**Background**

A shipyard's outfitting teams carry steel brackets and plates by hand through spaces where no crane or truck can go. The yard wants a wearable lifting exoskeleton: a powered suit that holds the work in front of the wearer and passes its weight to the floor, so that he only steadies and guides it. A small group of trained workers will share the suits, and the yard's own fitters will maintain them.

**Goals**

- Carry a 30 kg steel part, about 12 mm thick, while the wearer stands, walks and squats until his knees are bent by 70°.
- Without a load, let the knees bend to at least 95°.
- Grip the part on one face. Power loss must not drop it, and the wearer releases it by hand.
- Work for three hours on a charge, from a 48 V supply.
- Weigh no more than 29.2 kg, lifting gear included.
- Fit wearers from 160 to 185 cm.
- After a stop or a power failure, let a loaded wearer down slowly, then let him walk clear.

**Constraints**

- About five suits a year.
- It is worn with ordinary safety boots, whose soles are up to 110 mm wide. The toe of the boot must still bend.
- Nothing may stand higher than the wearer's head.
- It works in rain, grinding dust and salt air.
- The load path must pass a proof test at twice the payload.
- One stop button within the wearer's reach must cut all drives by wire.
- This is a premium product. Performance and safety come before price, but five a year can't repay much tooling.
- The maker is a small robotics firm with a general workshop. It can call on the trade's usual suppliers: foundries, moulders, forges, printing bureaus, machinists, sheet-metal and tube shops, sewing rooms, electronics assemblers and coaters.

The designer's answer:

**Where the weight goes**

With 1.2 kg of lifting gear the hanging load is 31.2 kg, or 306 N. It has to hang clear of the chest, so I put the hook 189 mm ahead of the hip axes. That tips the trunk forward with 306 × 0.189 = 58 N m. I expect a trunk of about 15 kg, centred some 170 mm behind the hips because the battery rides on the back. It returns about 25 N m, which leaves 33 N m for the hips.

An arm straight over one shoulder would be simpler, but with its hook 180 mm off centre it adds 306 × 0.18 = 55 N m of sideways tilt. I choose a closed tube loop over both shoulders, with the hook on the centreline. Each side carries 153 N. The hook is 355 mm ahead of the socket's mouth, which gives 54 N m there and 69 MPa in a 28 × 1.5 tube of S355. Twice the load still gives only 138 MPa. The 28 × 3 stay sees 63 MPa at its upper weld. The loop is one mandrel-bent tube, held in its sockets by two M8 bolts, so it comes off for transport.

An electromagnet would drop the plate when power fails. A switchable permanent magnet doesn't, and it is released by a knob. Its 2,600 N breakaway is nearly nine times the payload's weight, though rust and paint will eat into that. If a trial on the yard's worst plate shows under three times the load, the magnet must grow.

The back frame is welded from sawn steel tube. A 6 mm phenolic plate on it carries only the pack and the harness. Each leg hangs on two 10 mm fitted screws, 40 mm apart, in sleeves that are reamed after welding, since heat would pull finished holes out of line. The member from there to the hip is 7075, milled from plate. A flat 10 × 60 bar would twist about 3.6 times as much as the 21 × 34 beam I use, with only a sixth less section.

**Which joints get motors**

The knees do the lifting. At 70° of knee bend the shank leans 40°, which is the ankle's limit, and the thigh leans 30°. On the longest thigh, 460 mm, the knee is then 230 mm ahead of the hip. Hanging load, trunk, hips and thighs together ask about 42 N m of each knee with the hips locked.

A hydraulic cylinder on a 40 mm lever would need only 2.75 kN for a 110 N m peak, but it brings a pump, a tank and hoses beside the wearer. I use an 85 mm frameless motor and a size 25 strain-wave set of 100:1, flat enough to sit beside the knee. The set is rated for 47 N m. Motor speed of 5,000 rpm gives 50 rpm, or 300°/s. At 18.5 A and 0.085 N m/A the motor makes 1.57 N m, which is 110 N m at the knee if the gear passes 70%.

A crossed-roller bearing, 70 × 86 × 8, takes the leg's side loads, so the gear carries only torque. Nine M5 screws hold the flexspline by friction: 9 × 10.5 kN × 15 mm × 0.12 = 170 N m. That is little more than the 160 N m I estimate when a full-speed knee hits its buffer, 8° before straight. Six per cent is too thin for an estimate, so the joint needs more grip, say from a friction shim. After such a hit the buffer is renewed.

A motor, gear set and main bearing weigh 0.67 kg before any housing. With mass already tight, I leave the hips and ankles undriven. Each hip gets a hydraulic locking cylinder instead. It relieves at 2,000 N and has a lever of 24 mm when upright, so it holds 48 N m against the 33 N m needed. In a deep squat the lever shrinks to about 4 mm and the lock is nearly useless.

On one foot, trunk and load also tip sideways: 46.3 kg × 9.81 × 0.212 m = 96 N m. A nitrogen spring catches this from 4.6° inward. At a lever of 50 mm, 1,700 N gives 85 N m, rising to 120 N m at 10°. The lifted leg can add up to 36 N m, and then the hip rests on its metal stop.

**Down to the floor**

The leg links run outside the wearer's legs. Rows of holes at 10 mm pitch set the thigh from 390 to 460 mm and the knee from 500 to 590 mm above the floor. The ankle stands outboard of the boot. The tread runs on under the ankle block, so the suit's weight reaches the floor there without bending the plate across the sole. The foot plate is 3 mm 42CrMo4, cut and bent soft and then hardened. It ends at the ball of the foot, so the boot's toe bends freely, and 122 mm between its side tabs admits the widest sole.

**Making ten of a thing**

Most leg pieces are needed ten times a year. A die or casting pattern would hardly pay, so the links are milled from 7075. The thigh link is also the gear housing: its bearing side is clocked true on the through bore, which keeps bearing and gear in line. Pins are turned from quenched and tempered 42CrMo4. The curved knee covers are sintered nylon, since they carry no load and would be slow to mill. The case is folded 5052 sheet. Bearings, motors, gear sets, locks, nitrogen springs, magnet and battery are bought.

**Power, stopping and leads**

I budget 180 W on average, or 540 Wh in three hours. A 48 V, 13 Ah pack holds 624 Wh. The stop button has two contacts, one on each side of a wired circuit. Either drops the contactor and disables both knee drivers.

With the bridge off and the foot loaded, the motor's windings feed a 1 ohm resistor. I estimate that a knee under 55 N m then sinks at about 70°/s, which makes 67 W for a 100 W part. But a stop also opens the hips, and a deep squat then puts up to 77 N m on a knee. In proportion that gives 98°/s and 131 W, so the resistor must change with the motor. A lifted leg isn't braked, and the wearer swings it against the drag of gear and motor. The hip valves also open without current. He can step away, but his own back must then steady the 33 N m. That could pitch him over, so each lock needs a throttle that comes in only when the current fails and slows the hip; he then walks clear in slow steps.

One loom runs to each knee's driver and a thinner lead goes on to the shank, with slack loops behind the hip and beside the knee. The foot's leads cross the ankle on its axis. Slit rubber grommets let leads into the covers with their plugs on, and foam gaskets seal the rims.

**Building and servicing it**

The frame is welded first and bolted to the back plate. Each leg is built aside: bearing and output flange into the thigh link, then gear, motor, encoders, driver and cover, then shank and foot. The leg goes on with its two fitted screws. Case, harness, boom and magnet follow. In service the motor comes off outward after six M3 screws, once the cover, encoders and leads are off.

**Against the brief**

- 30 kg, standing: met by calculation in the boom, at 69 MPa, and at the hip lock. Walking: not yet met. The lock holds at least 38 N m through a step against 33 N m with the trunk upright, but a step's usual bounce, about a fifth, makes that 40 N m, so it must be stronger. Nor can a lock push: while the standing hip extends, the wearer bears the 33 N m himself. The life in walking of the leg links and the stays' welds is to be worked out and tested.
- Squat to 70° under load: partly missed. With the hips locked and the shins leaned fully forward each knee needs 42 of its 47 N m, but with the shins at 30° it needs about 60 N m, which is past its rating and can be held only briefly. Open hips add up to 33 / 2 = 16.5 N m, so the gear set and motor must be rated for 77 N m. A heavier rotor hits the buffer harder, so buffer and flexspline screws must be matched to it. At the hips, going down flexes a loaded hip, so its lock must open, and on the way up the lock gives no push; both ways the wearer steadies the 33 N m. Would the yard take heavier hip drives to relieve him, here and in walking?
- Unloaded knee bend: met, 110°.
- Grip without power: the magnet needs none, but its hold on the worst plate stays open until the trial. Release by hand: met, by the knob.
- 48 V: met. Three hours: to be tested, as it rests on the 180 W budget.
- Mass: missed. Trunk 15.1, lifting gear 1.2, hips 3, thighs 7, shanks 4 and feet 3.2 make about 33.5 kg, 15% over. Stronger knees and hip locks add more. Will the yard accept that?
- Wearers of 160 to 185 cm: met in the thighs, which at 0.245 of body height are 392 to 453 mm. Knees at 0.285, on 37 mm of soles, stand at 493 to 564 mm, so the shank needs a 490 mm setting too, for which its link, guide and clamp screws must end 10 mm higher to clear the ankle. The back frame has one size, so its fit on short trunks is to be tested.
- Height: met. The boom's top is at about 1.61 m on the longest straight legs and 1.45 m on the shortest.
- Boots: met in width, 122 mm for 110 mm, and at the toe of the boot drawn. The plate has one length, so short boots must be checked, and given a shorter plate if it passes the ball.
- Stop button: met in the wiring, and in reach on a pendant at the left shoulder. Slow sinking: not yet met at the hips, nor at the knees until the new resistor is tested. Walking clear: to be tested, also with the current cut in mid-step, when the throttle holds back the lifted leg.
- Rain, dust and salt: to be tested, once the bright 7075 pieces, bare in the model, are anodised.
- Proof load of 60 kg: to be tested, but only with stronger hip locks. It asks 600 × 0.189 − 25 = 88 N m of the 96 N m that both hold now, which is too close with a guessed trunk.
- Price: not costed.

**Open points**

The model that follows has none of these changes yet.
- Before release: magnet trial, hip locks, knee gear and motor with their buffer, screws and resistor, flexspline joint, shank setting, foot plate, anodising, and the tests named above.
- Yard to answer: hip drives, mass.

design.py (build123d, millimetres) builds the pieces and their assembly, and ends with product, the parts list, where each made piece names the folder of its shop programs. Its other words: bodies: what moves as one, the first standing still; joins: how the copies of a body hold; joints: a tree, each at 0 in the pose drawn; stops: copies that meet at the end of a range; loops: pins that close a linkage; couples: gears, screws, belts and cables; followers: pushed along until they touch; springs: their two ends; cables: drawn only; order: each copy with the way it comes from, and how far; show: about six seconds of the product at work; bends: pressed aside as the other moves; carries: the load of its use; yearly: how many are made in a year; spec: the ratings, loads, sizes and flows of such a product; drives: what moves each axis; tools: tool points with their payload; balances: it walks, flies, swims or balances. Part 1 of 5:

FILE: design.py
"""Wearable lifting robot for shipyards: a shoulder boom with a lifting magnet on a back frame, carried by two legs with driven knees.

The wearer faces -y and his left is +x. Hip, ankle and foot pieces stand upright (x outward, y back, z up);
knee, link and brace pieces lie on their side (z outward along the knee axis, y up the leg).
"""
from itertools import accumulate
from math import atan2, copysign, cos, degrees, radians, sin, tan

from build123d import *

# Screws without a locknut, threaded pins and dowels are set with anaerobic compound, which also seals the gear's through holes

# ---------------------------------------------------------------- stance and axes
HIP_X, HIP_Y = 212, -140
HIP_DROP, THIGH, SHANK, ANKLE_DROP = 115, 430, 500, 65
ABDUCTION, TOE_OUT, FLEXION, KNEE_BEND = 7, 12, 7, 37
ABDUCTION_RANGE, TOE_RANGE, FLEXION_RANGE = (-10, 15), (-20, 20), (-20, 100)  # from the upright stance
KNEE_RANGE, ANKLE_RANGE, ROLL_RANGE = (0, 110), (-40, 40), (-12, 12)
LEG_PLANE, ANKLE_PLANE = 21, -17  # along the knee axis, from the shank link's inner face

# ---------------------------------------------------------------- standard sizes
PITCH = {3: 0.5, 4: 0.7, 5: 0.8, 6: 1, 8: 1.25, 12: 1.75, 16: 2}
TAP_DRILL = {3: 2.5, 4: 3.3, 5: 4.2, 6: 5, 8: 6.8, 12: 10.2, 16: 14}
CLEAR = {3: 3.4, 4: 4.5, 5: 5.5, 6: 6.6, 8: 9}
CAP_HEAD = {3: 5.5, 4: 7, 5: 8.5, 6: 10, 8: 13}
BUTTON_HEAD = {3: (5.7, 1.65), 4: (7.6, 2.2), 5: (9.5, 2.75), 6: (10.5, 3.3), 8: (14, 4.4)}
SUNK_HEAD = {3: 6.72, 5: 11.2, 6: 13.44}
LOCKNUT = {4: (7, 3.2, 5), 5: (8, 4.7, 6.2), 6: (10, 5.2, 7), 8: (13, 6.8, 9.2), 12: (18, 10.8, 14.4)}  # across flats, hexagon, overall
WASHER = {5: (5.3, 15, 1.2), 6: (6.4, 12, 1.6), 8: (8.4, 16, 1.6)}  # DIN 9021 M5, ISO 7089 M6 and M8
LEAD, DRILL_POINT, SLIP, TIGHT = 0.5, 140, 0.04, 0.02  # lead-in chamfer; point angle; what comes off a pilot, and off an N7 bearing seat
SNUG = 0.01  # what comes off a pilot that centres the strain-wave set; it is turned to its measured mate
BLEND = 10  # root radius of the steps in loaded links
UP, DOWN, OUT, IN, BACK, FORE = (0, 0, 1), (0, 0, -1), (1, 0, 0), (-1, 0, 0), (0, 1, 0), (0, -1, 0)

# ---------------------------------------------------------------- boom and back frame
BOOM_D, BOOM_WALL, BOOM_BEND, BOOM_X, BOOM_SLOPE = 28, 1.5, 90, 180, 4
BOOM_REAR, BOOM_REACH = Vector(0, 258, 1500), 588
HOOK_X, HOOK_Y, HOOK_Z = 105, -329, 1177
SOCKET_D, SOCKET_WALL, SOCKET_L, SOCKET_DEPTH, LOCK_AT, LOCK_HOLE = 32, 1.8, 233, 80, 195, 8.5
SLEEVE_D, SLEEVE_L, SLEEVE_TIE = 42, 124, (4.8, 1.3)
FRAME_WALL, STAY_D, STAY_WALL, STAY_AT, TIE_D, TIE_AT = 1.5, 28, 3, 40, 20, 120
CROSS_D, CROSS_WALL, CROSS_L, CROSS_Z = 30, 3, 430, 1368
BACK_Y, BACK_T, BACK_W, BACK_Z = 46, 6, 296, (950, 1340)
UPRIGHT_W, UPRIGHT_D, UPRIGHT_WALL, UPRIGHT_X, UPRIGHT_FOOT = 25, 40, 2, 125, 1072
UPRIGHT_HEAD, CROSS_HOLE = 34, 30.25  # the cross tube passes through each upright, and is welded all round to both walls
FRAME_Y = BACK_Y + BACK_T
CROSS_Y = FRAME_Y + UPRIGHT_D / 2
PELVIS_BOLTS, FRAME_BOLTS = (1086, 1126), (1148, 1320)
# Each leg hangs on two ISO 7379 fitted screws in reamed holes, which take 1.7 kN each in shear; their heads pass through the back plate and bear on steel
FITTED_D, FITTED_L, FITTED_THREAD, FITTED_HEAD, HEAD_HOLE = 10, 60, 13, (16, 7), 18
BOLT_SLEEVE, PELVIS_SLEEVE, SLEEVE_PLAY, WELD_CHAMFER = 12, 14, 0.1, 1.8  # welded in at both ends and dressed flush: they close the holes, and keep the bolts from crushing the upright
SLEEVE_HOLES = [(z, d + SLEEVE_PLAY) for heights, d in ((PELVIS_BOLTS, PELVIS_SLEEVE), (FRAME_BOLTS, BOLT_SLEEVE)) for z in heights]
HARNESS_X, HARNESS_SCREWS = 58, (1005, 1070, 1222)
MEMBER_T, MEMBER_H, MEMBER_BEND, MEMBER_Z, MEMBER_LAP, MEMBER_NOSE = 10, 60, 38, 1106, 15, 32
BEAM_T, BEAM_H, BEAM_FLARE, BEAM_ENDS = 21, 34, (32, 44), (141, -88)  # between its two pads the member is a thick beam, which 100 N m twist by under a degree
BOSS_D, BOSS_DROP = 20, 29  # seat and thread for a DIN 580 M8 eye bolt
BOSS_OUT, BOSS_IN = [(BOSS_D, -BOSS_DROP, -BOOM_D / 2 + 5)], [(8, -BOSS_DROP, -BOOM_D / 2 + 5)]


def on_boom(ahead, x=0):
    """A point on the boom's straight run, so far ahead of its rear end."""
    return BOOM_REAR + Vector(x, -ahead * cos(radians(BOOM_SLOPE)), -ahead * sin(radians(BOOM_SLOPE)))


BOOM_WAY = (on_boom(1) - on_boom(0)).normalized()
BOOM_HALF = [on_boom(SOCKET_L - SOCKET_DEPTH, BOOM_X), on_boom(BOOM_REACH, BOOM_X), Vector(HOOK_X, HOOK_Y, HOOK_Z)]
BOOM_CORNERS = BOOM_HALF + [Vector(-p.X, p.Y, p.Z) for p in reversed(BOOM_HALF)]
STAY_RUN = on_boom(STAY_AT) - Vector(0, CROSS_Y, CROSS_Z)
STAY_L, STAY_ANGLE = STAY_RUN.length, STAY_RUN.get_angle(-BOOM_WAY)

# ---------------------------------------------------------------- lifting magnet and work
EYE_R, EYE_WIRE, EYE_SEAT, EYE_COLLAR, EYE_SHANK = 14, 8, 18, 6, 13  # DIN 580 M8
EYE_Z = HOOK_Z - BOSS_DROP - EYE_SEAT
LINK_R, LINK_WIRE, LINK_STRAIGHT = 21, 9, 38
LINK_Z = EYE_Z - EYE_R + (EYE_WIRE + LINK_WIRE) / 2 - LINK_R - LINK_STRAIGHT / 2
MAGNET_TILT, MAGNET_BODY, HEADER_H = 5, (64, 44, 44), 16
BAIL_BAR, BAIL_X, BAIL_PIVOT, BAIL_KNEE, BAIL_APEX, BAIL_BEND, BAIL_PEAK = 9, 38, 24, 105, 166, 14, 198  # the apex bears on the carabiner
WORK_T = 12

# ---------------------------------------------------------------- backpack
SHEET, SHEET_BEND, LID_T = 1.5, 1.5, 1
CASE_W, CASE_H, CASE_D, CASE_Z, LID_RIM, LID_PLAY = 212, 370, 90, 1145, 20, 0.2  # the case's walls spring out to the lid as its screws tighten
LID_SCREWS = [(side, y) for side in (1, -1) for y in (-150, 0, 150)]
LID_SCREW_Z = CASE_D - 9
GASKET_W, GASKET_T, LID_GAP = 8, 3, 2
LID_TOP = CASE_D + LID_GAP + LID_T
BATTERY, BATTERY_Y, BATTERY_PAD, PAD_SQUEEZE = (150, 190, 70), -82, 15, 4
STRAP_W, STRAP_FOOT, STRAP_LIP, BATTERY_POLES = 40, 20, 22, (48, 35)
BATTERY_TOP = SHEET + BATTERY_PAD - PAD_SQUEEZE + BATTERY[2]
STRAP_STUDS = [(side * (BATTERY[0] / 2 + 14), BATTERY_Y) for side in (1, -1)]
BOARD_T, STANDOFF = 1.6, 8
POWER_BOARD, POWER_AT = (104, 84), (46, 132)
CONTROL_BOARD, CONTROL_AT = (86, 70), (-54, 138)
BOARD_EDGE = 4.5
POWER_SOCKETS = dict(bus=(0, -33), left=(-32, -28), right=(32, -28), logic=(17, -35), link=(-45, 12), dump=(-24, 33), charge=(-5, 33))
CONTROL_SOCKETS = dict(link=(36, 8), coil=(22, -28), battery=(4, -28), pendant=(-18, -28), service=(-37, 0), thermostat=(36, -14))
DRIVER_SOCKETS = dict(loom=(2, 44), motor=(7, -51), rotor=(-21, -25), knee=(-21, -11), hip=(-21, 37), shank=(-21, 3), lock=(-21, -37), damper=(-11, -51))
LOOM_PEGS, PHASE_PITCH = [(-2.2, 48), (6.2, 48)], 6
AMP_SOCKETS = dict(brace=(-6, 37), link=(6.7, 37), heel=(-6, -37), toe=(6, -37), torque=(13, 24), sole=(13, -24))
CONTACTOR_AT, FUSE_AT, UNIT_FEET = (42, 52), (-35, 52), 27
RESISTOR, RESISTOR_AT = (42, 22, 16), (30, CASE_H / 2 - SHEET, 56)  # on the top wall, which takes its heat
GLAND_Z, GLANDS, MAIN_SWITCH = 52, [(1, 24), (1, 50), (1, 76), (1, 102), (-1, 24)], (-1, 62)  # wall and height

# ---------------------------------------------------------------- harness
BAND_T, BAND_H, BAND_Z, BAND_X, BAND_FRONT, BAND_REAR_R, BAND_FRONT_R, BAND_START = 4, 236, 1156, 172, -245, 90, 135, 40
WEB_T, CHEST_Z, RIB_Z = 2, 1150, 1225
BELT_T, BELT_H, BELT_X, BELT_FRONT, BELT_FRONT_R, TAIL_ANGLE = 5, 60, 158, -236, 123, 18
KEEPER_W, KEEPER_ANGLE, BINDING_ANGLE = 25, 37, 65  # the upright strips on belt and band begin so far round from the front
PAD_T, PAD_SLOPE, SHOULDER_AT = 8, 55, 338
SHOULDER_R, SHOULDER_RUN, SHOULDER_TURN, TAB_RUN = 40, 95, 120, 134
ADJUSTER, ADJUSTER_AT = (36, 46, 4), 14  # a ladder lock, so far below the point of the shoulder
BACK_PAD = (156, 230, 20)
SNAP_R, SNAP_WIRE, SNAP_STRAIGHT = 11, 4, 34
TAB_T, TAB_L, TAB_EYE, GATE = 3, 80, 72, 0.8  # a hook's gate takes this share of its straight side
PENDANT_HALF, PENDANT_W, PENDANT_H, PENDANT_TOP, PENDANT_WALL, PENDANT_TILT = 28, 50, 138, -14, 2.5, -10
PENDANT_SIDE = [(PENDANT_W / 2 + bulge, PENDANT_TOP - z) for bulge, z in ((0, PENDANT_H), (0, 84), (8, 48), (8, 22), (1, 0))]  # the head is wider than the grip
PENDANT_SCREWS = [(y, PENDANT_TOP - z) for y, z in ((-18, 7), (-18, PENDANT_H - 7), (18, PENDANT_H - 7), (26, 42))]
STOP_AT, START_AT, PENDANT_GLAND = (13, 10, PENDANT_TOP), (13, PENDANT_W / 2, PENDANT_TOP - 100), (-13, 0, PENDANT_TOP - PENDANT_H)

# ---------------------------------------------------------------- hip
# bearings: bore, inner ring, outside, width; circlips to DIN 472: groove, its width, the ring's bore and thickness
HIP_BEARING, HIP_RING = (15, 20.4, 32, 9), (33.7, 1.3, 28, 1.2)  # abduction: 6002
TURN_BEARING, TURN_RING = (20, 27, 42, 12), (44.5, 1.85, 37, 1.75)  # rotation: 7004 B, back to back
FLEXION_BEARING, FLEXION_RING = (15, 20.4, 35, 15.9), (37, 1.6, 30.5, 1.5)  # flexion: 3202, 4 kN on one foot against a static rating of 6.8
HIP_SEAT, TURN_SEAT, FLEXION_SEAT = (bearing[2] - TIGHT for bearing in (HIP_BEARING, TURN_BEARING, FLEXION_BEARING))
CHEEK_IN, FORK_CHEEK, YOKE_CHEEK, CROTCH, EYE_T, HEAD_R = 13, 25.5, 32.5, 33, 24, 29
SLOT = CHEEK_IN + 0.25  # lets the eye's bosses pass between the cheeks
STOP_R, STOP_PIN, STOP_SLEEVE, SLEEVE_H, SLEEVE_WALL, LONG_STOP_PIN = 26, 8, 12, 12, 2.1, 60  # the sleeves are stretched over their pins
NOTCH_PLAY = 0.5  # a stop sleeve runs so far clear of its notch, and meets only its ends
PRESSED_SEAT = STOP_PIN - TIGHT
BONDED_SEAT = STOP_PIN + 0.03  # for a stop pin in a blind hole; a press fit would strain the bearing seat beside it
FORK_W, FORK_TOP, FORK_SCREWS = 50, 67, [(y, z) for y in (-19.5, 19.5) for z in (23, 56)]
# The leg swings free to 4.6 degrees inward, where the sole has crossed the midline. There the knuckle's horn meets a nitrogen spring,
# which catches the pelvis as it drops on one foot: it gives from 85 N m, and reaches 120 N m at the stop
BUFFER, BUFFER_ROD, BUFFER_STROKE, BUFFER_Z, BUFFER_FLOOR, BUFFER_SEAT = (24.9, 49), 15, 7, 50, 62, 25
NOSE_W, NOSE_WALL, HORN_FACE, HORN_TOP, STRIKE, STRIKE_SEAT = 34, 7, 2, 67, (15.9, 3), 16
HORN_STOP = Vector(HORN_FACE, 0, HORN_TOP).rotate(Axis.Y, -ABDUCTION_RANGE[0]).X
HIP_SPACER = 8
YOKE_R, YOKE_FRONT, YOKE_SEAT, YOKE_W, YOKE_SHOULDER, YOKE_BORE = 27, -35, 37.5, 54, 38, 36
STACK_TOP = YOKE_SEAT + 2 * TURN_BEARING[3]
YOKE_TOP = STACK_TOP + 4.5
KNUCKLE_W, KNUCKLE_T, KNUCKLE_STEP, KNUCKLE_FOOT = 40, 32, -27, STACK_TOP + HIP_SPACER - HIP_DROP
TURN_PIN_X = 10
TURN_PIN_Y = -((KNUCKLE_T + STOP_SLEEVE) / 2 + TURN_PIN_X * sin(radians(TOE_RANGE[1]))) / cos(radians(TOE_RANGE[1]))
PIN_GRIP, PIN_THREAD, PIN_SOCKET, PIN_SEAT, PIN_HEAD = 2 * (CHEEK_IN + HIP_BEARING[3]), 16, (8, 6), 13, (20, 0, 4)
TURN_GRIP, FLEXION_GRIP, CAP_THREAD = 2 * TURN_BEARING[3] + HIP_SPACER + PIN_SEAT, 2 * (CHEEK_IN + FLEXION_BEARING[3]), 16
HIP_PIN = [(12, -PIN_GRIP - PIN_THREAD, -PIN_GRIP - 2.5), (9.4, -PIN_GRIP - 2.5, -PIN_GRIP + 1), (14.99, -PIN_GRIP + 1, 0), PIN_HEAD]
TURN_PIN = [(16, -TURN_GRIP - PIN_THREAD, -TURN_GRIP - 2.5), (13, -TURN_GRIP - 2.5, -TURN_GRIP + 1.5), (19.99, -TURN_GRIP + 1.5, 0), (26, 0, 4)]  # tightened to 85 N m
FLEXION_PIN = [(14.99, 0.8 - FLEXION_GRIP, 0), PIN_HEAD]
PIN_CAP = [(8, 1 - CAP_THREAD, -3), (6.2, -3, 0), PIN_HEAD]  # lies flush in the cheek that faces the wearer
SPANNER_PCD, SPANNER_HOLE = 14, 3
SPACER_OUT, SPACER_IN = [(TURN_BEARING[1], 0, HIP_SPACER)], [(TURN_BEARING[0] + 0.1, 0, HIP_SPACER)]
POST_D, POST_Y, KNUCKLE_POST_Z, YOKE_POST_Z, SHORT_POST, LONG_POST = 5, 11, -35, 29, 13, 25
TURN_SPRING = (10, 1.6)  # outside, wire
SPRING_HOOK, TURN_STRETCH = (POST_D + TURN_SPRING[1]) / 2, 6  # each hook bears on the far side of its post's groove
ENCODER_D, ENCODER_H, ENCODER_EARS, EAR_T, EAR_TURN = 36, 5, 23, 2, 45
# A hydraulic lock, pinned at both ends, spans the flexion hinge on a 25 mm lever. With both valves open the leg swings free. The driver shuts the flexion valve
# while that foot bears weight, so that the load can't tip the trunk anywhere in a step, and both valves while the wearer stands still; each hip holds 50 N m
LOCK_CRANK, LOCK_POST, LOCK_PLANE, LOCK_EYE = (-26, 8), -137, 49, 10
LOCK_TUBE, LOCK_ROD, LOCK_SHUT, LOCK_STROKE, LOCK_VALVES = (22, 97), (8, 75), 107, 50, (16, 26, 34, 78)  # shut: from eye to eye; valve block: width, reach, from, to
UPPER_POST, LOWER_POST, POST_STEM = (8, 15, 18, 16), (12, 18, 22, 19), (14, 8)  # thread, its length, collar, spanner flats; the lower post's stem and where it begins
BLOCK_T, BLOCK_W, BLOCK_Z = 36, 44, (-152, -70)
SLIDE_W, SLIDE_L, SLIDE_GROOVE, STEP = 36, 295, 5, 10
NECK_SLOT, NECK_SLOT_Z = 13, (-60, -30)  # the rails beside it carry the sideways moments of the stance and of the lock
THIGH_TRAVEL, SHANK_TRAVEL = (-40, 30), (-90, 0)  # thigh 390 to 460; knee 500 to 590 above the floor

# ---------------------------------------------------------------- knee; z runs outward from the shank link's inner face
DRUM_D, LINK_W, LINK_L, LINK_Z0, LINK_Z1 = 110, 70, 225, 9, 45
CLAMPS, CHANNEL_Y = (175, 215), 91
LINK_FLARE, DRAIN_D, DRAIN_AT = 35, 2.5, (82, 40)  # the arm runs into the drum by two flats; a hole in each flank vents the driver's bay through a porous plug
ROLLER, ROLLER_Z = (70, 77, 79, 86, 8), 15  # RA7008: bore, inner ring, outer ring's bore, outside, width
CAP_FACE, RIM_PCD, SEAL = 14, 98, (75, 83, 4)
NIP = 0.2  # cap and output flange stop so much short, and clamp the bearing's rings; flange sealant fills the gap
OUTPUT_PCD, OUTPUT_FACE, DOWEL = 60, 25, 6
SPLINE_D, SPLINE_PCD, SPLINE_Z, FLEX_D, FLEX_PCD = 85, 79, (35, 42), 64, 30  # size 25 short strain-wave set
FLEX_SCREW = (5, 12)  # the size 25 set's own pattern; class 12.9, tightened to 10 N m
PILOT_D, O_RING = 90, (86, 1.5)
# A block on two pins runs in a closed track of the shank's head, between two buffers. It meets one 8 degrees before the knee is straight; the 12.7 J
# of a rotor at full speed squeeze it by a fifth, at about 160 N m, before the block meets the buffer's raised floor at straight
KNEE_STOP_R, KNEE_STOP_HOLE, KNEE_STOP_PIN, KNEE_PIN_ANGLE = 49, 8.4, 30, 8
STOP_BLOCK, KNEE_BUFFER, BUFFER_LEAD = (11.6, 10.2, 30), (11, 8, 30), 8  # width, height, degrees of arc
TRACK_W, TRACK_FLOOR, TRACK_CORNER, STOP_BLOCK_HOLE = 12.4, -1.5, 4.2, STOP_PIN + 0.1
MOTOR_BEARING, MOTOR_BEARING_Z = (15, 17.9, 24, 5), (44.5, 66)  # 6802
STATOR_D, STATOR_Z, ROTOR, MOTOR_FLANGE_Z, MOTOR_END = 85, (54, 62), (30, 52, 53, 63), 48, 72
STATOR_SEAT = STATOR_D + SLIP
KEY, KEY_Z, WAVE_Z = (4, 8), 40, 35.5
CAP_OUT = [(DRUM_D, LINK_Z0, CAP_FACE - NIP), (ROLLER[3] - SLIP, CAP_FACE - NIP, ROLLER_Z)]
CAP_IN = [(SEAL[1], LINK_Z0, LINK_Z0 + SEAL[2]), (81, LINK_Z0 + SEAL[2], ROLLER_Z)]
FLANGE_OUT = [(ROLLER[0], ROLLER_Z + NIP, ROLLER_Z + ROLLER[4]), (75, ROLLER_Z + ROLLER[4], OUTPUT_FACE), (20 - SNUG, OUTPUT_FACE, OUTPUT_FACE + 3)]
PLATE_OUT = [(PILOT_D - SNUG, 43, LINK_Z1), (104, LINK_Z1, MOTOR_FLANGE_Z), (STATOR_SEAT - SNUG, MOTOR_FLANGE_Z, 50)]
PLATE_IN = [(21, 43, MOTOR_BEARING_Z[0]), (MOTOR_BEARING[2] - TIGHT / 2, MOTOR_BEARING_Z[0], 50)]
CUP_OUT = [(104, MOTOR_FLANGE_Z, MOTOR_FLANGE_Z + 3), (90, MOTOR_FLANGE_Z + 3, MOTOR_END)]
CUP_IN = [(STATOR_SEAT, MOTOR_FLANGE_Z, STATOR_Z[1]), (82, STATOR_Z[1], MOTOR_BEARING_Z[1]), (MOTOR_BEARING[2] - TIGHT / 2, MOTOR_BEARING_Z[1], 71.2), (21, 71.2, MOTOR_END)]
SHAFT_OUT = [(13.99, 33, 34.4), (13.4, 34.4, WAVE_Z), (13.99, WAVE_Z, MOTOR_BEARING_Z[0] - 0.3), (15, MOTOR_BEARING_Z[0] - 0.3, 49.5), (17.5, 49.5, 51.5), (34, 51.5, ROTOR[2]),
             (ROTOR[0] - SLIP, ROTOR[2], ROTOR[3]), (17.5, ROTOR[3], MOTOR_BEARING_Z[1]), (15, MOTOR_BEARING_Z[1], 73), (10 - SLIP, 73, 76)]
SHAFT_IN = [(6.8, 33, 76)]
ROD_D, ROD_SEAT, ROD_MAGNET = 6, 4.5, (4, 4)
ROD_OUT = [(ROD_SEAT + 0.03, FLANGE_OUT[-1][2] - 11, FLANGE_OUT[-1][2]), (ROD_D, FLANGE_OUT[-1][2], 78)]
ROD_END, ROD_CUP = ROD_OUT[-1][2], (ROD_MAGNET[0] + 0.1, 3)
# Two half bridges face each other on the shank link's pocket walls, in the neutral plane of sideways bending and below the brace's bracket.
# Wired against each other they read the knee's torque, and thrust and sideways bending cancel
GAUGE, GAUGE_AT = (12, 6, 1.5), (26, -120, 8.5)
DAMPER, DAMPER_AT, DAMPER_HOLE = (16, 21, 4.5), (0, 74), 5  # TO-247 resistor on the floor of the driver's bay, which takes its heat
BAY_FLOOR, VENT_PLUG = LEG_PLANE + EYE_T / 2 + 4, [(DRAIN_D + 0.1, 0, 3)]
DRIVER_BOARD, DRIVER_Y = (54, 110), 109
COVER_WALL, COVER_SCREWS = 2.5, [(28, 0, MOTOR_END), (-28, 0, MOTOR_END), (20, 172, LINK_Z1), (-20, 172, LINK_Z1)]
COVER_GASKET, RIM_GAP = 2, 1.3  # the covers stand on their bosses, and their rims squeeze a closed-cell gasket
COVER_RIM, COVER_H, COVER_L = LINK_Z1 + RIM_GAP, 41, 190
COVER_ROWS = [(COVER_RIM + COVER_H * h, DRUM_D / 2 * (1 - h ** 4) ** 0.25, LINK_W / 2 * (1 - h ** 4) ** 0.3, COVER_L * (1 - h ** 3.3) ** 0.47)
              for h in (sin(radians(7 * k)) for k in range(12))]  # z, radius, half width, length
COVER_SEAT, LOOM_PORT_Y, SIDE_HOLE_Y, CLIP_Y = 7, 186, 120, 203
# Slit rubber grommets seal and clamp the leads, each squeezed in a pocket of its cover: width, height, and place and size of each lead
LOOM_GROMMET, SENSOR_GROMMET, FOOT_GROMMET = (30, 14, ((-10, 3), (0, 7), (10, 3))), (12, 10, ((0, 4),)), (22, 10, ((-6, 2.5), (0, 2.5), (6, 2.5)))
GROMMET_T, GROMMET_SQUEEZE, PORT_LIP, PORT_WALL = 6, 0.6, 1.5, 2
LOOM_Z, PHASE_HOLE = COVER_RIM + LOOM_GROMMET[1] / 2, (14, 32)

# ---------------------------------------------------------------- shank, ankle and foot
HEAD_T, SHANK_W, SHANK_T, SHANK_NECK, SHANK_STEP, SHANK_END, TIP_W, TIP_T = 8, 60, 20, -68, -317, -388, 44, 10
HEAD_D, HEAD_BACK = 116, -3  # head and neck stand so far inboard of the link
SHIELD_H, SHIELD_Y, SHIELD_SCREWS, SHIELD_PORT_X, FOOT_PORT_X = 15, (-76, -316), (-86, -118, -249, -298), 17, 14
AMP_BOARD, AMP_Y, AMP_FLOOR = (42, 84), -182, 5
GUIDE_Y, GUIDE_T, GUIDE_SEAT, GUIDE_SCREWS, SHANK_CLAMPS = (-230, -384), 30, 2.5, (-242, -256), (-345, -375)
STRUT_T, STRUT_W, STRUT_L, TONGUE_R = 18, 32, 170, 23
# The ankle stands outboard of the sole, so its two bushes carry a couple; they fill the slide's whole thickness
ANKLE_PIN, BUSH = 10, (10, 12, 18, 9)  # flanged dry bush: bore, seat, flange, length
ANKLE_STOP_R, ANKLE_STOP_PIN, ANKLE_STOP_SLEEVE, ANKLE_SLEEVE_H = 20, 6, 10, 16
ANKLE_STOP_SEAT = ANKLE_STOP_PIN - TIGHT
ANKLE_W, ANKLE_L, ROCKER_W, ROCKER_TOP, ROCKER_TAPER = 30, 44, 20, -33, 13
ANKLE_GAP, ANKLE_CROTCH, CHEEK_ROOT = STRUT_T + 2.2, -30, 8.5
FOOT_BLOCK, FLANGE_X, FLANGE_T, ROLL_PAD = (40, 84, 32), -34, 6, (4, 36, 12)
WINDOW_L = ANKLE_L + 2.2
WINDOW_W = ROCKER_W / cos(radians(ROLL_RANGE[1])) + FOOT_BLOCK[2] * tan(radians(ROLL_RANGE[1]))
BLOCK_SCREWS, FLANGE_SCREWS = [(12, -33), (12, 33)], [(-27.5, -33), (-27.5, 33)]
# The ankle pin's shoulder stands proud of the fork, so that nut and washer can't pinch it; a dowel through its head keeps it from turning
ANKLE_GRIP, HEAD_KEY, HEAD_KEY_R, HEAD_KEY_HOLE = ANKLE_W + 0.2, (3, 8), 8.5, 3.2
FLEX_PIN = [(6, -ANKLE_GRIP - 11, -ANKLE_GRIP - 2), (4.6, -ANKLE_GRIP - 2, -ANKLE_GRIP), (ANKLE_PIN - SLIP, -ANKLE_GRIP, 0), (24, 0, 4)]
ROLL_PIN = [(8, -83, -69.5), (6.2, -69.5, -67), (ANKLE_PIN - SLIP, -67, 0), (16, 0, 5)]
SOLE_X, SOLE_TURN, SOLE_W, SOLE_Y, SOLE_T, SOLE_BEND = -100, 7, 110, (-150, 62), 3, 6
MIDSOLE_T, TREAD_T = 3, 3
TAB_W, TAB_H, TAB_HOLE, INSTEP_Y, HEEL_W, HEEL_H, HEEL_HOLE = 30, 36, 25, -105, 34, 140, 122
SOLE_ROOT, TAB_RELIEF, HEEL_RELIEF = 20, 6, 10  # radii where the foot block's ear and the tabs leave the sole
SENSOR_D, SENSOR_BUTTON, SENSOR_Y, LEAD_WAY = 30, (20, 0.4), (25, -125), -66  # its button presses into the tread
SOLE_SWITCH, SOLE_SWITCH_AT, LEAD_WAY_W = (14, 150), (-30, -50), 9  # closes while the foot bears weight, from heel to ball
LOOP_W, LOOP_BAR, LOOP_RISE = 48, 4, 25
BOOT_SOLE = [(0, -226, 61, 53), (14, -228, 61, 54), (28, -228, 61, 54)]  # z, toe, heel, half width
BOOT_ROWS = [(26, -225, 59, 52), (42, -224, 60, 52), (56, -214, 61, 51), (68, -184, 61, 49), (80, -130, 61, 47), (94, -84, 61, 47),
             (108, -56, 59, 48), (126, -52, 54, 49), (150, -58, 45, 50), (172, -66, 36, 50), (195, -76, 28, 51)]

# ---------------------------------------------------------------- knee brace
BRACE_Z, BRACE_WALL, THIGH_R, CALF_R, HINGE_R, PIVOT_D, HINGE_PLAY = -96, 4, 72, 62, 18, 10, 0.2
BAR_HALF, THIGH_BEND, CALF_BEND = 14, 64, 56  # a side bar's half width; the arches' inside radii
THIGH_FRONT, CALF_FRONT = (BAR_HALF + bend + BRACE_WALL for bend in (THIGH_BEND, CALF_BEND))
THIGH_BRACE_SCREWS, CALF_BRACE_SCREWS, BRACKET_W, BRACKET_END = (66, 82), (-92, -108), 24, 7
VENT_D, VENT_ANGLE, THIGH_VENT = 5, 32, 124
POD_Y, POD_D, POD_H, SHIN_Y, SHIN_BOX = 165, 62, 28, -165, (38, 28, 30)
CUFF_CELL, CUFF_T, CUFF_ARC, CUFF_STEM, CUFF_PAD, POD_WALL, POD_SCREWS = (19, 18), 4, 40, 12, 3, 6, (-13.5, 13.5)
CUFF_FLAT, CUFF_BEND, POD_LEAD, POD_SLOT = THIGH_R - THIGH_BEND, THIGH_BEND - WEB_T, THIGH_FRONT + 8, 5
STEM_OUT, STEM_IN = [(CUFF_STEM, 0, THIGH_FRONT - THIGH_R)], [(CLEAR[5], 0, THIGH_FRONT - THIGH_R)]
POD_END = THIGH_FRONT + CUFF_CELL[1]
KNEE_PAD = (44, 16, 6)  # outside, bore, thickness
LEG_STRAP_W, TAIL_W, THIGH_STRAPS, CALF_STRAPS = 38, 50, (94, POD_Y), (-52, -190)
LAP_STEP, TAPE = 4.2, 1  # a strap's outer end runs on so much further, to lie over its inner end; hook-and-loop tape between two layers


# ================================================================ features
def ring(count, pcd, z, start=0):
    """Points on a bolt circle about z, counted from +y."""
    return [(pcd / 2 * sin(radians(start + 360 * k / count)), pcd / 2 * cos(radians(start + 360 * k / count)), z) for k in range(count)]


def corners(size, centre=(0, 0)):
    """The four screws of a circuit board."""
    return [(centre[0] + i * (size[0] / 2 - BOARD_EDGE), centre[1] + j * (size[1] / 2 - BOARD_EDGE)) for i in (1, -1) for j in (1, -1)]


def toward(at, way):
    return Plane(at, z_dir=way).location


def lay(at, heading, up):
    return Plane(at, x_dir=heading, z_dir=up).location


def spun(outline):
    return Solid.revolve(Face(Wire.make_polygon([(r, 0, z) for r, z in outline])), 360, Axis.Z)


def sink(spots, way, outline):
    with Locations(*[toward(spot, way) for spot in spots]):
        add(spun(outline), mode=Mode.SUBTRACT)


def point(d):
    return d / 2 / tan(radians(DRILL_POINT / 2))


def holes(spots, way, d, depth, lead=0, blind=False):
    """Plain holes from these mouths; a blind one ends in the drill's point."""
    mouth = [(d / 2 + lead, 0), (d / 2, lead)] if lead else [(d / 2, 0)]
    sink(spots, way, [(0, 0), *mouth, (d / 2, depth), (0, depth + blind * point(d))])


def tapped(spots, way, m, depth):
    """Blind threads, with the tap drill's run-out below them."""
    core, drilled = TAP_DRILL[m], depth + 1.6 * PITCH[m]
    sink(spots, way, [(0, 0), (m / 2, 0), (m / 2, depth), (core / 2, depth), (core / 2, drilled), (0, drilled + point(core))])


def countersunk(spots, way, m, depth):
    holes(spots, way, CLEAR[m], depth, lead=(SUNK_HEAD[m] - CLEAR[m]) / 2)


def flank(steps, sense, lead):
    """(r, z) along a stack of (diameter, from, to), with its outside corners broken; sense is 1 for a shaft, -1 for a bore."""
    line = []
    for k, (d, z0, z1) in enumerate(steps):
        for z, inward, other in ((z0, 1, k - 1), (z1, -1, k + 1)):
            drop = sense * (d - steps[other][0]) / 2 if 0 <= other < len(steps) else 2 * lead
            edge = min(lead, (z1 - z0) / 3) if drop >= 2 * lead else 0
            line += [(d / 2 - sense * edge, z), (d / 2, z + inward * edge)][::inward] if edge else [(d / 2, z)]
    return line


def turned(outside, inside=None, lead=0.4):
    """Adds a turned body about z."""
    bore = flank(inside, -1, lead) if inside else [(0, outside[0][1]), (0, outside[-1][2])]
    add(spun(flank(outside, 1, lead) + bore[::-1]))


def hexagon(flats, z0, z1, mode=Mode.ADD):
    with BuildSketch(Plane.XY.offset(z0)) as outline:
        RegularPolygon(flats / 2, 6, major_radius=False)
    extrude(outline.sketch, z1 - z0, mode=mode)


def block(x, y, z, radius=0, about=Axis.Z, mode=Mode.ADD):
    """A box between these limits, its edges along one axis rounded."""
    low, high = zip(*map(sorted, (x, y, z)))
    box = Solid.make_box(*(b - a for a, b in zip(low, high)), Plane(low))
    add(box.fillet(radius, box.edges().filter_by(about)) if radius else box, mode=mode)


def stop_notch(radius, width, sweep):
    """The arc that a stop sleeve sweeps, open outward; angles from the sketch's +y toward +x."""
    short = degrees(NOTCH_PLAY / radius)
    ends = [(sin(radians(a)), cos(radians(a))) for a in (sweep[0] + short, sum(sweep) / 2, sweep[1] - short)]
    with BuildSketch(mode=Mode.PRIVATE) as notch:
        SlotArc(Edge.make_three_point_arc(*[(radius * s, radius * c) for s, c in ends]), width + 2 * NOTCH_PLAY)
    return notch.sketch


def sector(radius, width, start, end):
    """A piece of a ring with square ends; angles as for stop_notch."""
    with BuildSketch(mode=Mode.PRIVATE) as piece:
        with BuildLine():
            outer = CenterArc((0, 0), radius + width / 2, 180 - end, end - start)
            inner = CenterArc((0, 0), radius - width / 2, 180 - end, end - start)
            for f in (0, 1):
                Line(outer @ f, inner @ f)
        make_face()
    return Rot(Z=-90) * piece.sketch


def cable_port(at, grommet):
    """Adds a pocket for a grommet to a cover's rim, open below, so that the cover lifts off its leads; y runs up and z along the leads."""
    half, high, deep = grommet[0] / 2 - GROMMET_SQUEEZE, grommet[1] - GROMMET_SQUEEZE, GROMMET_T / 2
    for more, reach, mode in ((PORT_WALL, PORT_LIP, Mode.ADD), (0, 0, Mode.SUBTRACT), (-PORT_LIP, PORT_LIP + 1, Mode.SUBTRACT)):
        corner = Plane((-half - more, 0, -deep - reach))
        add(at * Solid.make_box(2 * (half + more), high + more, 2 * (deep + reach), corner), mode=mode, clean=False)


def bent_line(points, radius):
    """A wire through these corners, each rounded."""
    edges, last = [], Vector(points[0])
    for before, corner, after in zip(*(map(Vector, points[k:]) for k in range(3))):
        a, b = (corner - before).normalized(), (after - corner).normalized()
        reach = radius * tan(radians(a.get_angle(b) / 2))
        edges += [Edge.make_line(last, corner - a * reach), Edge.make_tangent_arc(corner - a * reach, a, last := corner + b * reach)]
    return Wire(edges + [Edge.make_line(last, points[-1])])


def strip(moves, width, t, at=Plane.XY):
    """Adds a band that starts along +x on z = 0; a move is a length or (angle, inside radius), and a positive angle bends up."""
    spot, heading, sides = Vector(0, 0, 0), 0, ([], [])
    normal = lambda a: Vector(-sin(radians(a)), 0, cos(radians(a)))
    for move in moves:
        if isinstance(move, tuple):
            angle, radius = move
            arm = radius + t if angle > 0 else -radius
            centre = spot + normal(heading) * arm
            for side, lift in zip(sides, (0, t)):
                side.append(Edge.make_three_point_arc(*[centre + normal(heading + angle * f) * (lift - arm) for f in (0, 0.5, 1)]))
            heading += angle
            spot = centre - normal(heading) * arm
        else:
            end = spot + normal(heading - 90) * move
            for side, lift in zip(sides, (0, t)):
                side.append(Edge.make_line(spot + normal(heading) * lift, end + normal(heading) * lift))
            spot = end
    section = Face(Wire([*sides[0], Edge.make_line(spot, spot + normal(heading) * t), *sides[1][::-1], Edge.make_line((0, 0, t), (0, 0, 0))]))
    add(at * Solid.extrude(section.translate((0, -width / 2, 0)), (0, width, 0)))


def flange(at, way, width, height, t, radius):
    """Adds a flange that is bent up from the edge of a flat on z = 0."""
    strip([(90, radius), height - radius - t], width, t, Plane((*at, 0), x_dir=way, z_dir=UP))


def tray(width, length, height, t):
    """Adds a folded tray of these outside sizes."""
    x, y = width / 2 - t - SHEET_BEND, length / 2 - t - SHEET_BEND
    block((-x, x), (-y, y), (0, t))
    for side in (1, -1):
        flange((side * x, 0), (side, 0, 0), 2 * y, height, t, SHEET_BEND)
        flange((0, side * y), (0, side, 0), 2 * x, height, t, SHEET_BEND)


def smooth_body(outlines):
    """A loft through closed curves, each given as its points on +x from one end to the other."""
    loops = [[Vector(p) for p in (*half, *[(-x, y, z) for x, y, z in half[-2::-1]])] for half in outlines]
    run = [0, *accumulate((b - a).length for a, b in zip(loops[0], loops[0][1:]))]
    return Solid.make_loft([Wire([Edge.make_spline(loop, tangents=[OUT, OUT], parameters=run, scale=False)]) for loop in loops])


def hollowed(skin, room):
    """The wall between two lofts that stand on one plane."""
    (foot, *outer), (mouth, *inner) = (body.faces().sort_by(Axis.Z) for body in (skin, room))
    return Solid(Shell([*outer, *inner, Face(foot.outer_wire(), [mouth.outer_wire()])])).fix()


def tube(d, wall, z0, z1):
    add(spun([(d / 2 - wall, z0), (d / 2, z0), (d / 2, z1), (d / 2 - wall, z1)]))


def cope(at, way, d):
    """Notches a tube's end for the tube that it meets."""
    add(toward(at, way) * Solid.make_cylinder(d / 2, 6 * d, Plane.XY.offset(-3 * d)), mode=Mode.SUBTRACT)


# ================================================================ the legs' frames
def leg_frames(side, hip_z):
    """Where each link of the left (1) or right (-1) leg lies; the ankle takes the angles that put the sole flat."""
    fork = Pos(side * HIP_X, HIP_Y, hip_z)
    knuckle = fork * Rot(Y=-side * ABDUCTION)
    yoke = knuckle * Pos(Z=-HIP_DROP) * Rot(Z=side * TOE_OUT)
    thigh = yoke * Rot(X=-FLEXION)
    knee = thigh * Pos(Z=-THIGH)
    shank = knee * Rot(X=KNEE_BEND)
    strut = shank * Pos(side * (ANKLE_PLANE - LEG_PLANE), 0, -SHANK)
    ankle_bend = degrees(atan2(Plane(strut).y_dir.Z, Plane(strut).z_dir.Z))
    ankle = strut * Rot(X=-ankle_bend)
    roll = degrees(atan2(side * Plane(ankle).x_dir.Z, Plane(ankle).z_dir.Z))
    foot = ankle * Pos(Z=-ANKLE_DROP) * Rot(Y=side * roll)
    sole = foot * Pos(side * SOLE_X, 0, -FOOT_BLOCK[2] / 2 - SOLE_T) * Rot(Z=side * SOLE_TURN)
    flat = Pos(X=-side * LEG_PLANE) * lay((0, 0, 0), (0, side, 0), (side, 0, 0))
    return dict(side=side, name="left" if side > 0 else "right", hand=Rot(Z=0 if side > 0 else 180), ankle_bend=ankle_bend, roll=roll, fork=fork, knuckle=knuckle, yoke=yoke,
                thigh=thigh, upper=knee * flat, lower=shank * flat, strut=strut, ankle=ankle, foot=foot, sole=sole)


HIP_Z = MIDSOLE_T + TREAD_T - leg_frames(1, 0)["sole"].position.Z
LEGS = [leg_frames(side, HIP_Z) for side in (1, -1)]
MEMBER_X, MEMBER_Y = HIP_X - FORK_W / 2 - MEMBER_T, FRAME_Y + UPRIGHT_D  # its inner faces


def spot(frame, *at):
    return (frame * Pos(*at)).position


def spring_posts(leg):
    """Centres of the two grooves that the centring spring hooks into."""
    s = leg["side"]
    return spot(leg["knuckle"], s * (KNUCKLE_W / 2 + LONG_POST), POST_Y, KNUCKLE_POST_Z), spot(leg["yoke"], s * (YOKE_CHEEK + SHORT_POST), POST_Y, YOKE_POST_Z)


def lock_pivots(leg):
    """The hip lock's upper and lower eye."""
    return spot(leg["yoke"], leg["side"] * LOCK_PLANE, *LOCK_CRANK), spot(leg["thigh"], leg["side"] * LOCK_PLANE, 0, LOCK_POST)


TURN_SPRING_L = Edge.make_line(*spring_posts(LEGS[0])).length + 2 * SPRING_HOOK


# ================================================================ boom and back frame
def make_boom_loop():
    with BuildPart() as loop:
        with BuildSketch(Plane(BOOM_CORNERS[0], z_dir=BOOM_WAY)):
            Circle(BOOM_D / 2)
            Circle(BOOM_D / 2 - BOOM_WALL, mode=Mode.SUBTRACT)
        sweep(path=bent_line(BOOM_CORNERS, BOOM_BEND))
        holes([on_boom(LOCK_AT, BOOM_X + BOOM_D)], IN, LOCK_HOLE, 2 * (BOOM_X + BOOM_D))
    return loop.part


def make_hanger_boss():
    with BuildPart() as boss:
        turned(BOSS_OUT, BOSS_IN)  # M8 for the eye bolt
        cope((0, 0, 0), OUT, BOOM_D)
    return boss.part


def make_boom_socket():
    with BuildPart() as socket:
        tube(SOCKET_D, SOCKET_WALL, 0, SOCKET_L)
        holes([(SOCKET_D, 0, LOCK_AT)], IN, LOCK_HOLE, 2 * SOCKET_D)
    return socket.part


STAY_TOP_WAY = (0, sin(radians(STAY_ANGLE)), cos(radians(STAY_ANGLE)))


def make_stay():
    with BuildPart() as stay:
        tube(STAY_D, STAY_WALL, 0, STAY_L)
        cope((0, 0, 0), OUT, CROSS_D)
        cope((0, 0, STAY_L), STAY_TOP_WAY, SOCKET_D)
    return stay.part


def make_tie_tube():
    with BuildPart() as tie:
        tube(TIE_D, FRAME_WALL, -BOOM_X, BOOM_X)
        for end in (1, -1):
            cope((0, 0, end * BOOM_X), OUT, STAY_D)
    return tie.part


def make_cross_tube():
    with BuildPart() as cross:
        tube(CROSS_D, CROSS_WALL, -CROSS_L / 2, CROSS_L / 2)
    return cross.part

def make_upright():
    with BuildPart() as upright:
        with BuildSketch(Plane.XY.offset(UPRIGHT_FOOT - CROSS_Z)):
            RectangleRounded(UPRIGHT_W, UPRIGHT_D, 2 * UPRIGHT_WALL)
            RectangleRounded(UPRIGHT_W - 2 * UPRIGHT_WALL, UPRIGHT_D - 2 * UPRIGHT_WALL, UPRIGHT_WALL, mode=Mode.SUBTRACT)
        extrude(amount=CROSS_Z + UPRIGHT_HEAD - UPRIGHT_FOOT)
        holes([(UPRIGHT_W, 0, 0)], IN, CROSS_HOLE, 2 * UPRIGHT_W)
        for s in (1, -1):
            for z, d in SLEEVE_HOLES:
                holes([(0, s * UPRIGHT_D / 2, z - CROSS_Z)], (0, -s, 0), d, UPRIGHT_D / 2, WELD_CHAMFER)
    return upright.part


def make_bolt_sleeve():
    with BuildPart() as sleeve:
        tube(BOLT_SLEEVE, FRAME_WALL, 0, UPRIGHT_D)
    return sleeve.part


def make_pelvis_sleeve():
    """Reamed in a jig after welding."""
    with BuildPart() as sleeve:
        tube(PELVIS_SLEEVE, (PELVIS_SLEEVE - FITTED_D) / 2, 0, UPRIGHT_D)
    return sleeve.part


def make_shoulder_sleeve():
    with BuildPart() as sleeve:
        tube(SLEEVE_D, (SLEEVE_D - BOOM_D) / 2, 0, SLEEVE_L)
    return sleeve.part


def make_back_plate():
    low, high = (z - CASE_Z for z in BACK_Z)
    waist, hip = CASE_W / 2, UPRIGHT_FOOT - CASE_Z
    half = [(waist, low), (BACK_W / 2, hip), (BACK_W / 2, high)]
    with BuildPart() as plate:
        with BuildSketch() as outline:
            Polygon(*half, *[(-x, y) for x, y in half[::-1]], align=None)
            fillet(outline.vertices(), 20)
            with Locations((0, 10)):
                RectangleRounded(70, 250, 20, mode=Mode.SUBTRACT)
        extrude(amount=BACK_T)
        for heights, d in ((FRAME_BOLTS, CLEAR[8]), (PELVIS_BOLTS, HEAD_HOLE)):
            holes([(s * UPRIGHT_X, z - CASE_Z, 0) for s in (1, -1) for z in heights], UP, d, BACK_T)
        holes([(s * HARNESS_X, z - CASE_Z, 0) for s in (1, -1) for z in HARNESS_SCREWS], UP, CLEAR[5], BACK_T)
    return plate.part


def hip_member(side):
    """A beam that runs from the back frame round the waist to the hip fork, with a tall pad at each end."""
    x, y, nose, heel = MEMBER_X, MEMBER_Y, HIP_Y - MEMBER_NOSE, UPRIGHT_X - MEMBER_LAP
    plan = [(x, nose, 2), (x + MEMBER_T, nose, 2), (x + MEMBER_T, HIP_Y + BEAM_FLARE[0], 12), (x + BEAM_T, HIP_Y + BEAM_FLARE[1], 12),
            (x + BEAM_T, y + BEAM_T, MEMBER_BEND + BEAM_T), (heel, y + BEAM_T, 2), (heel, y, 2), (x, y, MEMBER_BEND)]  # corners and their radii
    with BuildPart() as member:
        with BuildSketch(Plane.XY.offset(MEMBER_Z)) as outline:
            Polygon(*[(side * a, b) for a, b, _ in plan][::side], align=None)
            for a, b, radius in plan:
                fillet(outline.vertices().sort_by_distance((side * a, b, 0))[0], radius)
        extrude(amount=MEMBER_H / 2, both=True)
        for s in (1, -1):
            with BuildPart(mode=Mode.SUBTRACT):
                z = (MEMBER_Z + s * BEAM_H / 2, MEMBER_Z + s * MEMBER_H)
                block((0, 2 * side * HIP_X), (BEAM_ENDS[1], 2 * y), z, BLEND, Axis.X)
                block((side * BEAM_ENDS[0], 2 * side * HIP_X), (nose, 2 * y), z, BLEND, Axis.Y, Mode.INTERSECT)
        countersunk([(side * x, HIP_Y + a, HIP_Z + z) for a, z in FORK_SCREWS], (side, 0, 0), 6, MEMBER_T)
        holes([(side * UPRIGHT_X, y, z) for z in PELVIS_BOLTS], BACK, FITTED_D, BEAM_T)
    return member.part


def make_left_hip_member():
    return hip_member(1)


def make_right_hip_member():
    return hip_member(-1)


# ================================================================ backpack; z runs backward, y up, x to the wearer's right
CASE_STUDS = STRAP_STUDS + [(x + side * UNIT_FEET, y) for x, y in (CONTACTOR_AT, FUSE_AT) for side in (1, -1)]
WALL_STUDS = [(RESISTOR_AT[0] + side * UNIT_FEET, CASE_H / 2, RESISTOR_AT[2]) for side in (1, -1)]
CASE_STANDOFFS = corners(POWER_BOARD, POWER_AT) + corners(CONTROL_BOARD, CONTROL_AT)
CASE_SCREWS = [(side * HARNESS_X, z - CASE_Z) for side in (1, -1) for z in HARNESS_SCREWS]


def make_case():
    """Shut against dust and rain; its walls give off the 15 W that are lost inside."""
    with BuildPart() as case:
        tray(CASE_W, CASE_H, CASE_D, SHEET)
        for spots, d in ((CASE_SCREWS, CLEAR[5]), (CASE_STUDS, 4), (CASE_STANDOFFS, 4.2)):
            holes([(x, y, 0) for x, y in spots], UP, d, SHEET)
        for spots, z, d in ((LID_SCREWS, LID_SCREW_Z, 5.4), (GLANDS + [MAIN_SWITCH], GLAND_Z, 12.2)):
            for wall, y in spots:
                holes([(-wall * CASE_W / 2, y, z)], (wall, 0, 0), d, SHEET)
        holes(WALL_STUDS, FORE, 4, SHEET)
    return case.part


def make_case_lid():
    width, length = (size + 2 * (LID_T + LID_PLAY) for size in (CASE_W, CASE_H))
    with BuildPart() as lid:
        tray(width, length, LID_RIM, LID_T)
        for wall, y in LID_SCREWS:
            holes([(wall * width / 2, y, LID_TOP - LID_SCREW_Z)], (-wall, 0, 0), CLEAR[4], LID_T)
    return lid.part


def make_lid_gasket():
    with BuildPart() as gasket:
        with BuildSketch():
            RectangleRounded(CASE_W, CASE_H, 2)
            RectangleRounded(CASE_W - 2 * GASKET_W, CASE_H - 2 * GASKET_W, 2, mode=Mode.SUBTRACT)
        extrude(amount=GASKET_T)
    return gasket.part


def make_corner_seal():
    """The bead of sealant that fills a corner seam of the case."""
    reach = SHEET + SHEET_BEND
    with BuildPart() as bead:
        with BuildSketch():
            Circle(reach)
            Rectangle(reach, reach, align=Align.MIN, mode=Mode.INTERSECT)
        extrude(amount=CASE_D)
    return bead.part


def make_battery_strap():
    """A cross that lies on the battery, with two legs that are bolted down and two lips."""
    x, y = BATTERY[0] / 2, BATTERY[1] / 2
    rise = BATTERY_TOP - 2 * (SHEET + SHEET_BEND)
    with BuildPart() as strap:
        block((-x, x), (-STRAP_W / 2, STRAP_W / 2), (0, SHEET))
        block((-STRAP_W / 2, STRAP_W / 2), (-y, y), (0, SHEET))
        for s in (1, -1):
            strip([(90, SHEET_BEND), rise, (-90, SHEET_BEND), STRAP_FOOT], STRAP_W, SHEET, Plane((s * x, 0, 0), x_dir=(s, 0, 0), z_dir=UP))
            flange((0, s * y), (0, s, 0), STRAP_W, STRAP_LIP, SHEET, SHEET_BEND)
        holes([(x, 0, 0) for x, _ in STRAP_STUDS], UP, CLEAR[4], BATTERY_TOP)
    return strap.part


def make_battery_pad():
    with BuildPart() as pad:
        block((-BATTERY[0] / 2, BATTERY[0] / 2), (-BATTERY[1] / 2, BATTERY[1] / 2), (0, BATTERY_PAD), 6)
        holes([(x, y - BATTERY_Y, 0) for x, y in CASE_SCREWS if y < 0], UP, 14, BATTERY_PAD)
    return pad.part


def circuit_board(size, *large_holes):
    with BuildPart() as board:
        block((-size[0] / 2, size[0] / 2), (-size[1] / 2, size[1] / 2), (0, BOARD_T))
        holes([(x, y, 0) for x, y in corners(size)], UP, 3.2, BOARD_T)
        for x, y, d in large_holes:
            holes([(x, y, 0)], UP, d, BOARD_T)
    return board.part


def make_power_board():
    return circuit_board(POWER_BOARD)


def make_control_board():
    return circuit_board(CONTROL_BOARD)


def make_driver_board():
    wires = [(DRIVER_SOCKETS[name], k) for name, places in (("motor", (-1, 0, 1)), ("damper", (-0.5, 0.5))) for k in places]
    return circuit_board(DRIVER_BOARD, *[(*at, 3) for at in LOOM_PEGS], *[(x + k * PHASE_PITCH, y, 2.15) for (x, y), k in wires])


def make_amplifier_board():
    return circuit_board(AMP_BOARD)


# ================================================================ harness; each band closes with hook-and-loop tape or a buckle
def webbing(moves, width, t=WEB_T, eyes=(), eye=CLEAR[5]):
    with BuildPart() as band:
        strip(moves, width, t)
        if eyes:
            holes([(x, y, 0) for x, y in eyes], UP, eye, t)
    return band.part


def wing(half, front, front_r, t, past):
    """From the back plate round one side of the trunk to the front."""
    return [half - BAND_REAR_R - BAND_START, (90, BAND_REAR_R - t), BACK_Y - front - BAND_REAR_R - front_r, (90, front_r - t), half - front_r + past]


def torso_wing(side, front):
    return webbing(wing(BAND_X, front, BAND_FRONT_R, BAND_T, BAND_X - BAND_FRONT_R), BAND_H, BAND_T,
                   [(HARNESS_X - BAND_START, side * (z - BAND_Z)) for z in HARNESS_SCREWS[1:]])


def make_outer_torso_band():
    return torso_wing(1, BAND_FRONT)


def make_inner_torso_band():
    return torso_wing(-1, BAND_FRONT + BAND_T)


BUCKLE_LOOP = [(-180, 2), 24]


def make_chest_belt():
    return webbing([60, (90, BAND_FRONT_R), 15, *BUCKLE_LOOP], 50)


def make_rib_strap():
    return webbing([20, (90, BAND_FRONT_R), 2 * (BAND_X - BAND_FRONT_R), (90, BAND_FRONT_R), 20], 38)


def make_waist_belt():
    return webbing(wing(BELT_X, BELT_FRONT, BELT_FRONT_R, BELT_T, -3), BELT_H, BELT_T, [(HARNESS_X - BAND_START, 0)])


def make_waist_strap():
    return webbing([50, (90, BELT_FRONT_R), 13, *BUCKLE_LOOP], 45)


def make_waist_strap_tail():
    """Its end is folded into a hem, which keeps it in the buckle."""
    return webbing([50, (38, 70), 54, (180, 2), 8], 48)


def upright_strip(front_r, height):
    """Lies across the straps that run round a band."""
    radius = front_r + WEB_T
    return webbing([2, (degrees((KEEPER_W - 2) / radius), radius)], height)


def make_belt_keeper():
    return upright_strip(BELT_FRONT_R, BELT_H)


def make_band_binding():
    return upright_strip(BAND_FRONT_R, BAND_H)


def make_back_pad():
    with BuildPart() as pad:
        block((-BACK_PAD[0] / 2, BACK_PAD[0] / 2), (-BACK_PAD[1] / 2, BACK_PAD[1] / 2), (0, BACK_PAD[2]), 20)
        holes([(s * HARNESS_X, z - BAND_Z, 0) for s in (1, -1) for z in HARNESS_SCREWS[1:]], UP, 18, BACK_PAD[2])
    return pad.part


def shoulder_pad(side):
    """Lies over the boom's sleeve and flares over the point of the shoulder."""
    radius, lap, run = SLEEVE_D / 2, 16, SHOULDER_RUN - 2
    flap = Plane(lay((lap, 0, radius + PAD_T), OUT, UP) * Rot(Y=-PAD_SLOPE) * Pos(Z=-radius - PAD_T))
    with BuildPart() as pad:
        strip([lap, (PAD_SLOPE, radius), 4], 76, PAD_T, Plane((0, -side * 20, 0)))
        with BuildSketch(flap):
            outline = [(4, -58), (30, -58), (run, -24), (run, 24), (34, 58), (4, 18)]
            Polygon(*[(x, side * y) for x, y in outline][::side], align=None)
        extrude(amount=PAD_T)
    return pad.part


def make_left_shoulder_pad():
    return shoulder_pad(1)


def make_right_shoulder_pad():
    return shoulder_pad(-1)


def shoulder_point():
    """Where the strap's outer face leaves the point of the shoulder for the torso band; x runs down the strap."""
    bend = lambda angle, radius: Pos(Z=-radius - WEB_T) * Rot(Y=angle) * Pos(Z=radius + WEB_T)
    over = SLEEVE_D / 2 + PAD_T
    return Pos(Z=over + WEB_T) * bend(PAD_SLOPE, over) * Pos(X=SHOULDER_RUN) * bend(SHOULDER_TURN - PAD_SLOPE, SHOULDER_R)


def make_shoulder_strap():
    over, slope, turn = SLEEVE_D / 2 + PAD_T, radians(PAD_SLOPE), radians(SHOULDER_TURN)
    widest = BOOM_X + over * sin(slope) + SHOULDER_RUN * cos(slope) + SHOULDER_R * (sin(turn) - sin(slope))
    back = (widest - BAND_X - (20 + WEB_T) * (1 - sin(turn))) / -cos(turn)
    return webbing([16, (PAD_SLOPE, over), SHOULDER_RUN, (SHOULDER_TURN - PAD_SLOPE, SHOULDER_R), back, (90 - SHOULDER_TURN, 20), 30], 38)


def make_shoulder_strap_tail():
    """The running end, which comes out from under its adjuster."""
    return webbing([14, (85, 8), 30], 38)


def make_pendant_tab():
    """A sew-on hanger."""
    return webbing([TAB_L], 25, TAB_T, [(TAB_EYE, 0)], 6)


def pendant_half(sense):
    """One half of the pendant's box, open toward x = 0."""
    wall = PENDANT_WALL
    with BuildSketch(Plane.YZ, mode=Mode.PRIVATE) as outline:
        Polygon(*PENDANT_SIDE, *[(-y, z) for y, z in PENDANT_SIDE[::-1]], align=None)
        for corners_at, radius in ((slice(1, -1), 30), (slice(0, 1), 5), (slice(-1, None), 5)):
            fillet([v for row in outline.vertices().group_by(Axis.Y)[corners_at] for v in row], radius)
    face = outline.sketch.face()
    outer = Solid.extrude(face, (sense * PENDANT_HALF, 0, 0))
    add(outer.fillet(4, [e for e in outer.edges() if abs(e.center().X) > PENDANT_HALF - 1]))
    add(Solid.extrude(Face(face.outer_wire().offset_2d(-wall)), (sense * (PENDANT_HALF - wall), 0, 0)), mode=Mode.SUBTRACT)
    with BuildSketch(Plane.YZ) as bosses:
        with Locations(*PENDANT_SCREWS):
            Rectangle(10, 10)
    extrude(bosses.sketch, sense * (PENDANT_HALF - wall))


def make_pendant_base():
    with BuildPart() as base:
        pendant_half(-1)
        with BuildSketch(Plane.YZ):  # lug for the snap hook
            with Locations((0, PENDANT_TOP / 2)):
                SlotCenterToCenter(-PENDANT_TOP, 16, rotation=90)
            with Locations((0, PENDANT_TOP - 11)):
                Rectangle(20, 20, mode=Mode.SUBTRACT)
            Circle(4, mode=Mode.SUBTRACT)
        extrude(amount=-4)
        holes([(-PENDANT_HALF, *s) for s in PENDANT_SCREWS], OUT, 6.4, PENDANT_HALF - 5)
        holes([(-PENDANT_HALF, *s) for s in PENDANT_SCREWS], OUT, CLEAR[3], PENDANT_HALF)
        holes([PENDANT_GLAND], UP, 12.3, PENDANT_WALL)
    return base.part


def make_pendant_lid():
    with BuildPart() as lid:
        pendant_half(1)
        holes([(0, *s) for s in PENDANT_SCREWS], OUT, 2.3, 12)
        holes([STOP_AT], DOWN, 12.3, PENDANT_WALL)
        holes([START_AT], FORE, 12.3, PENDANT_WALL)
    return lid.part
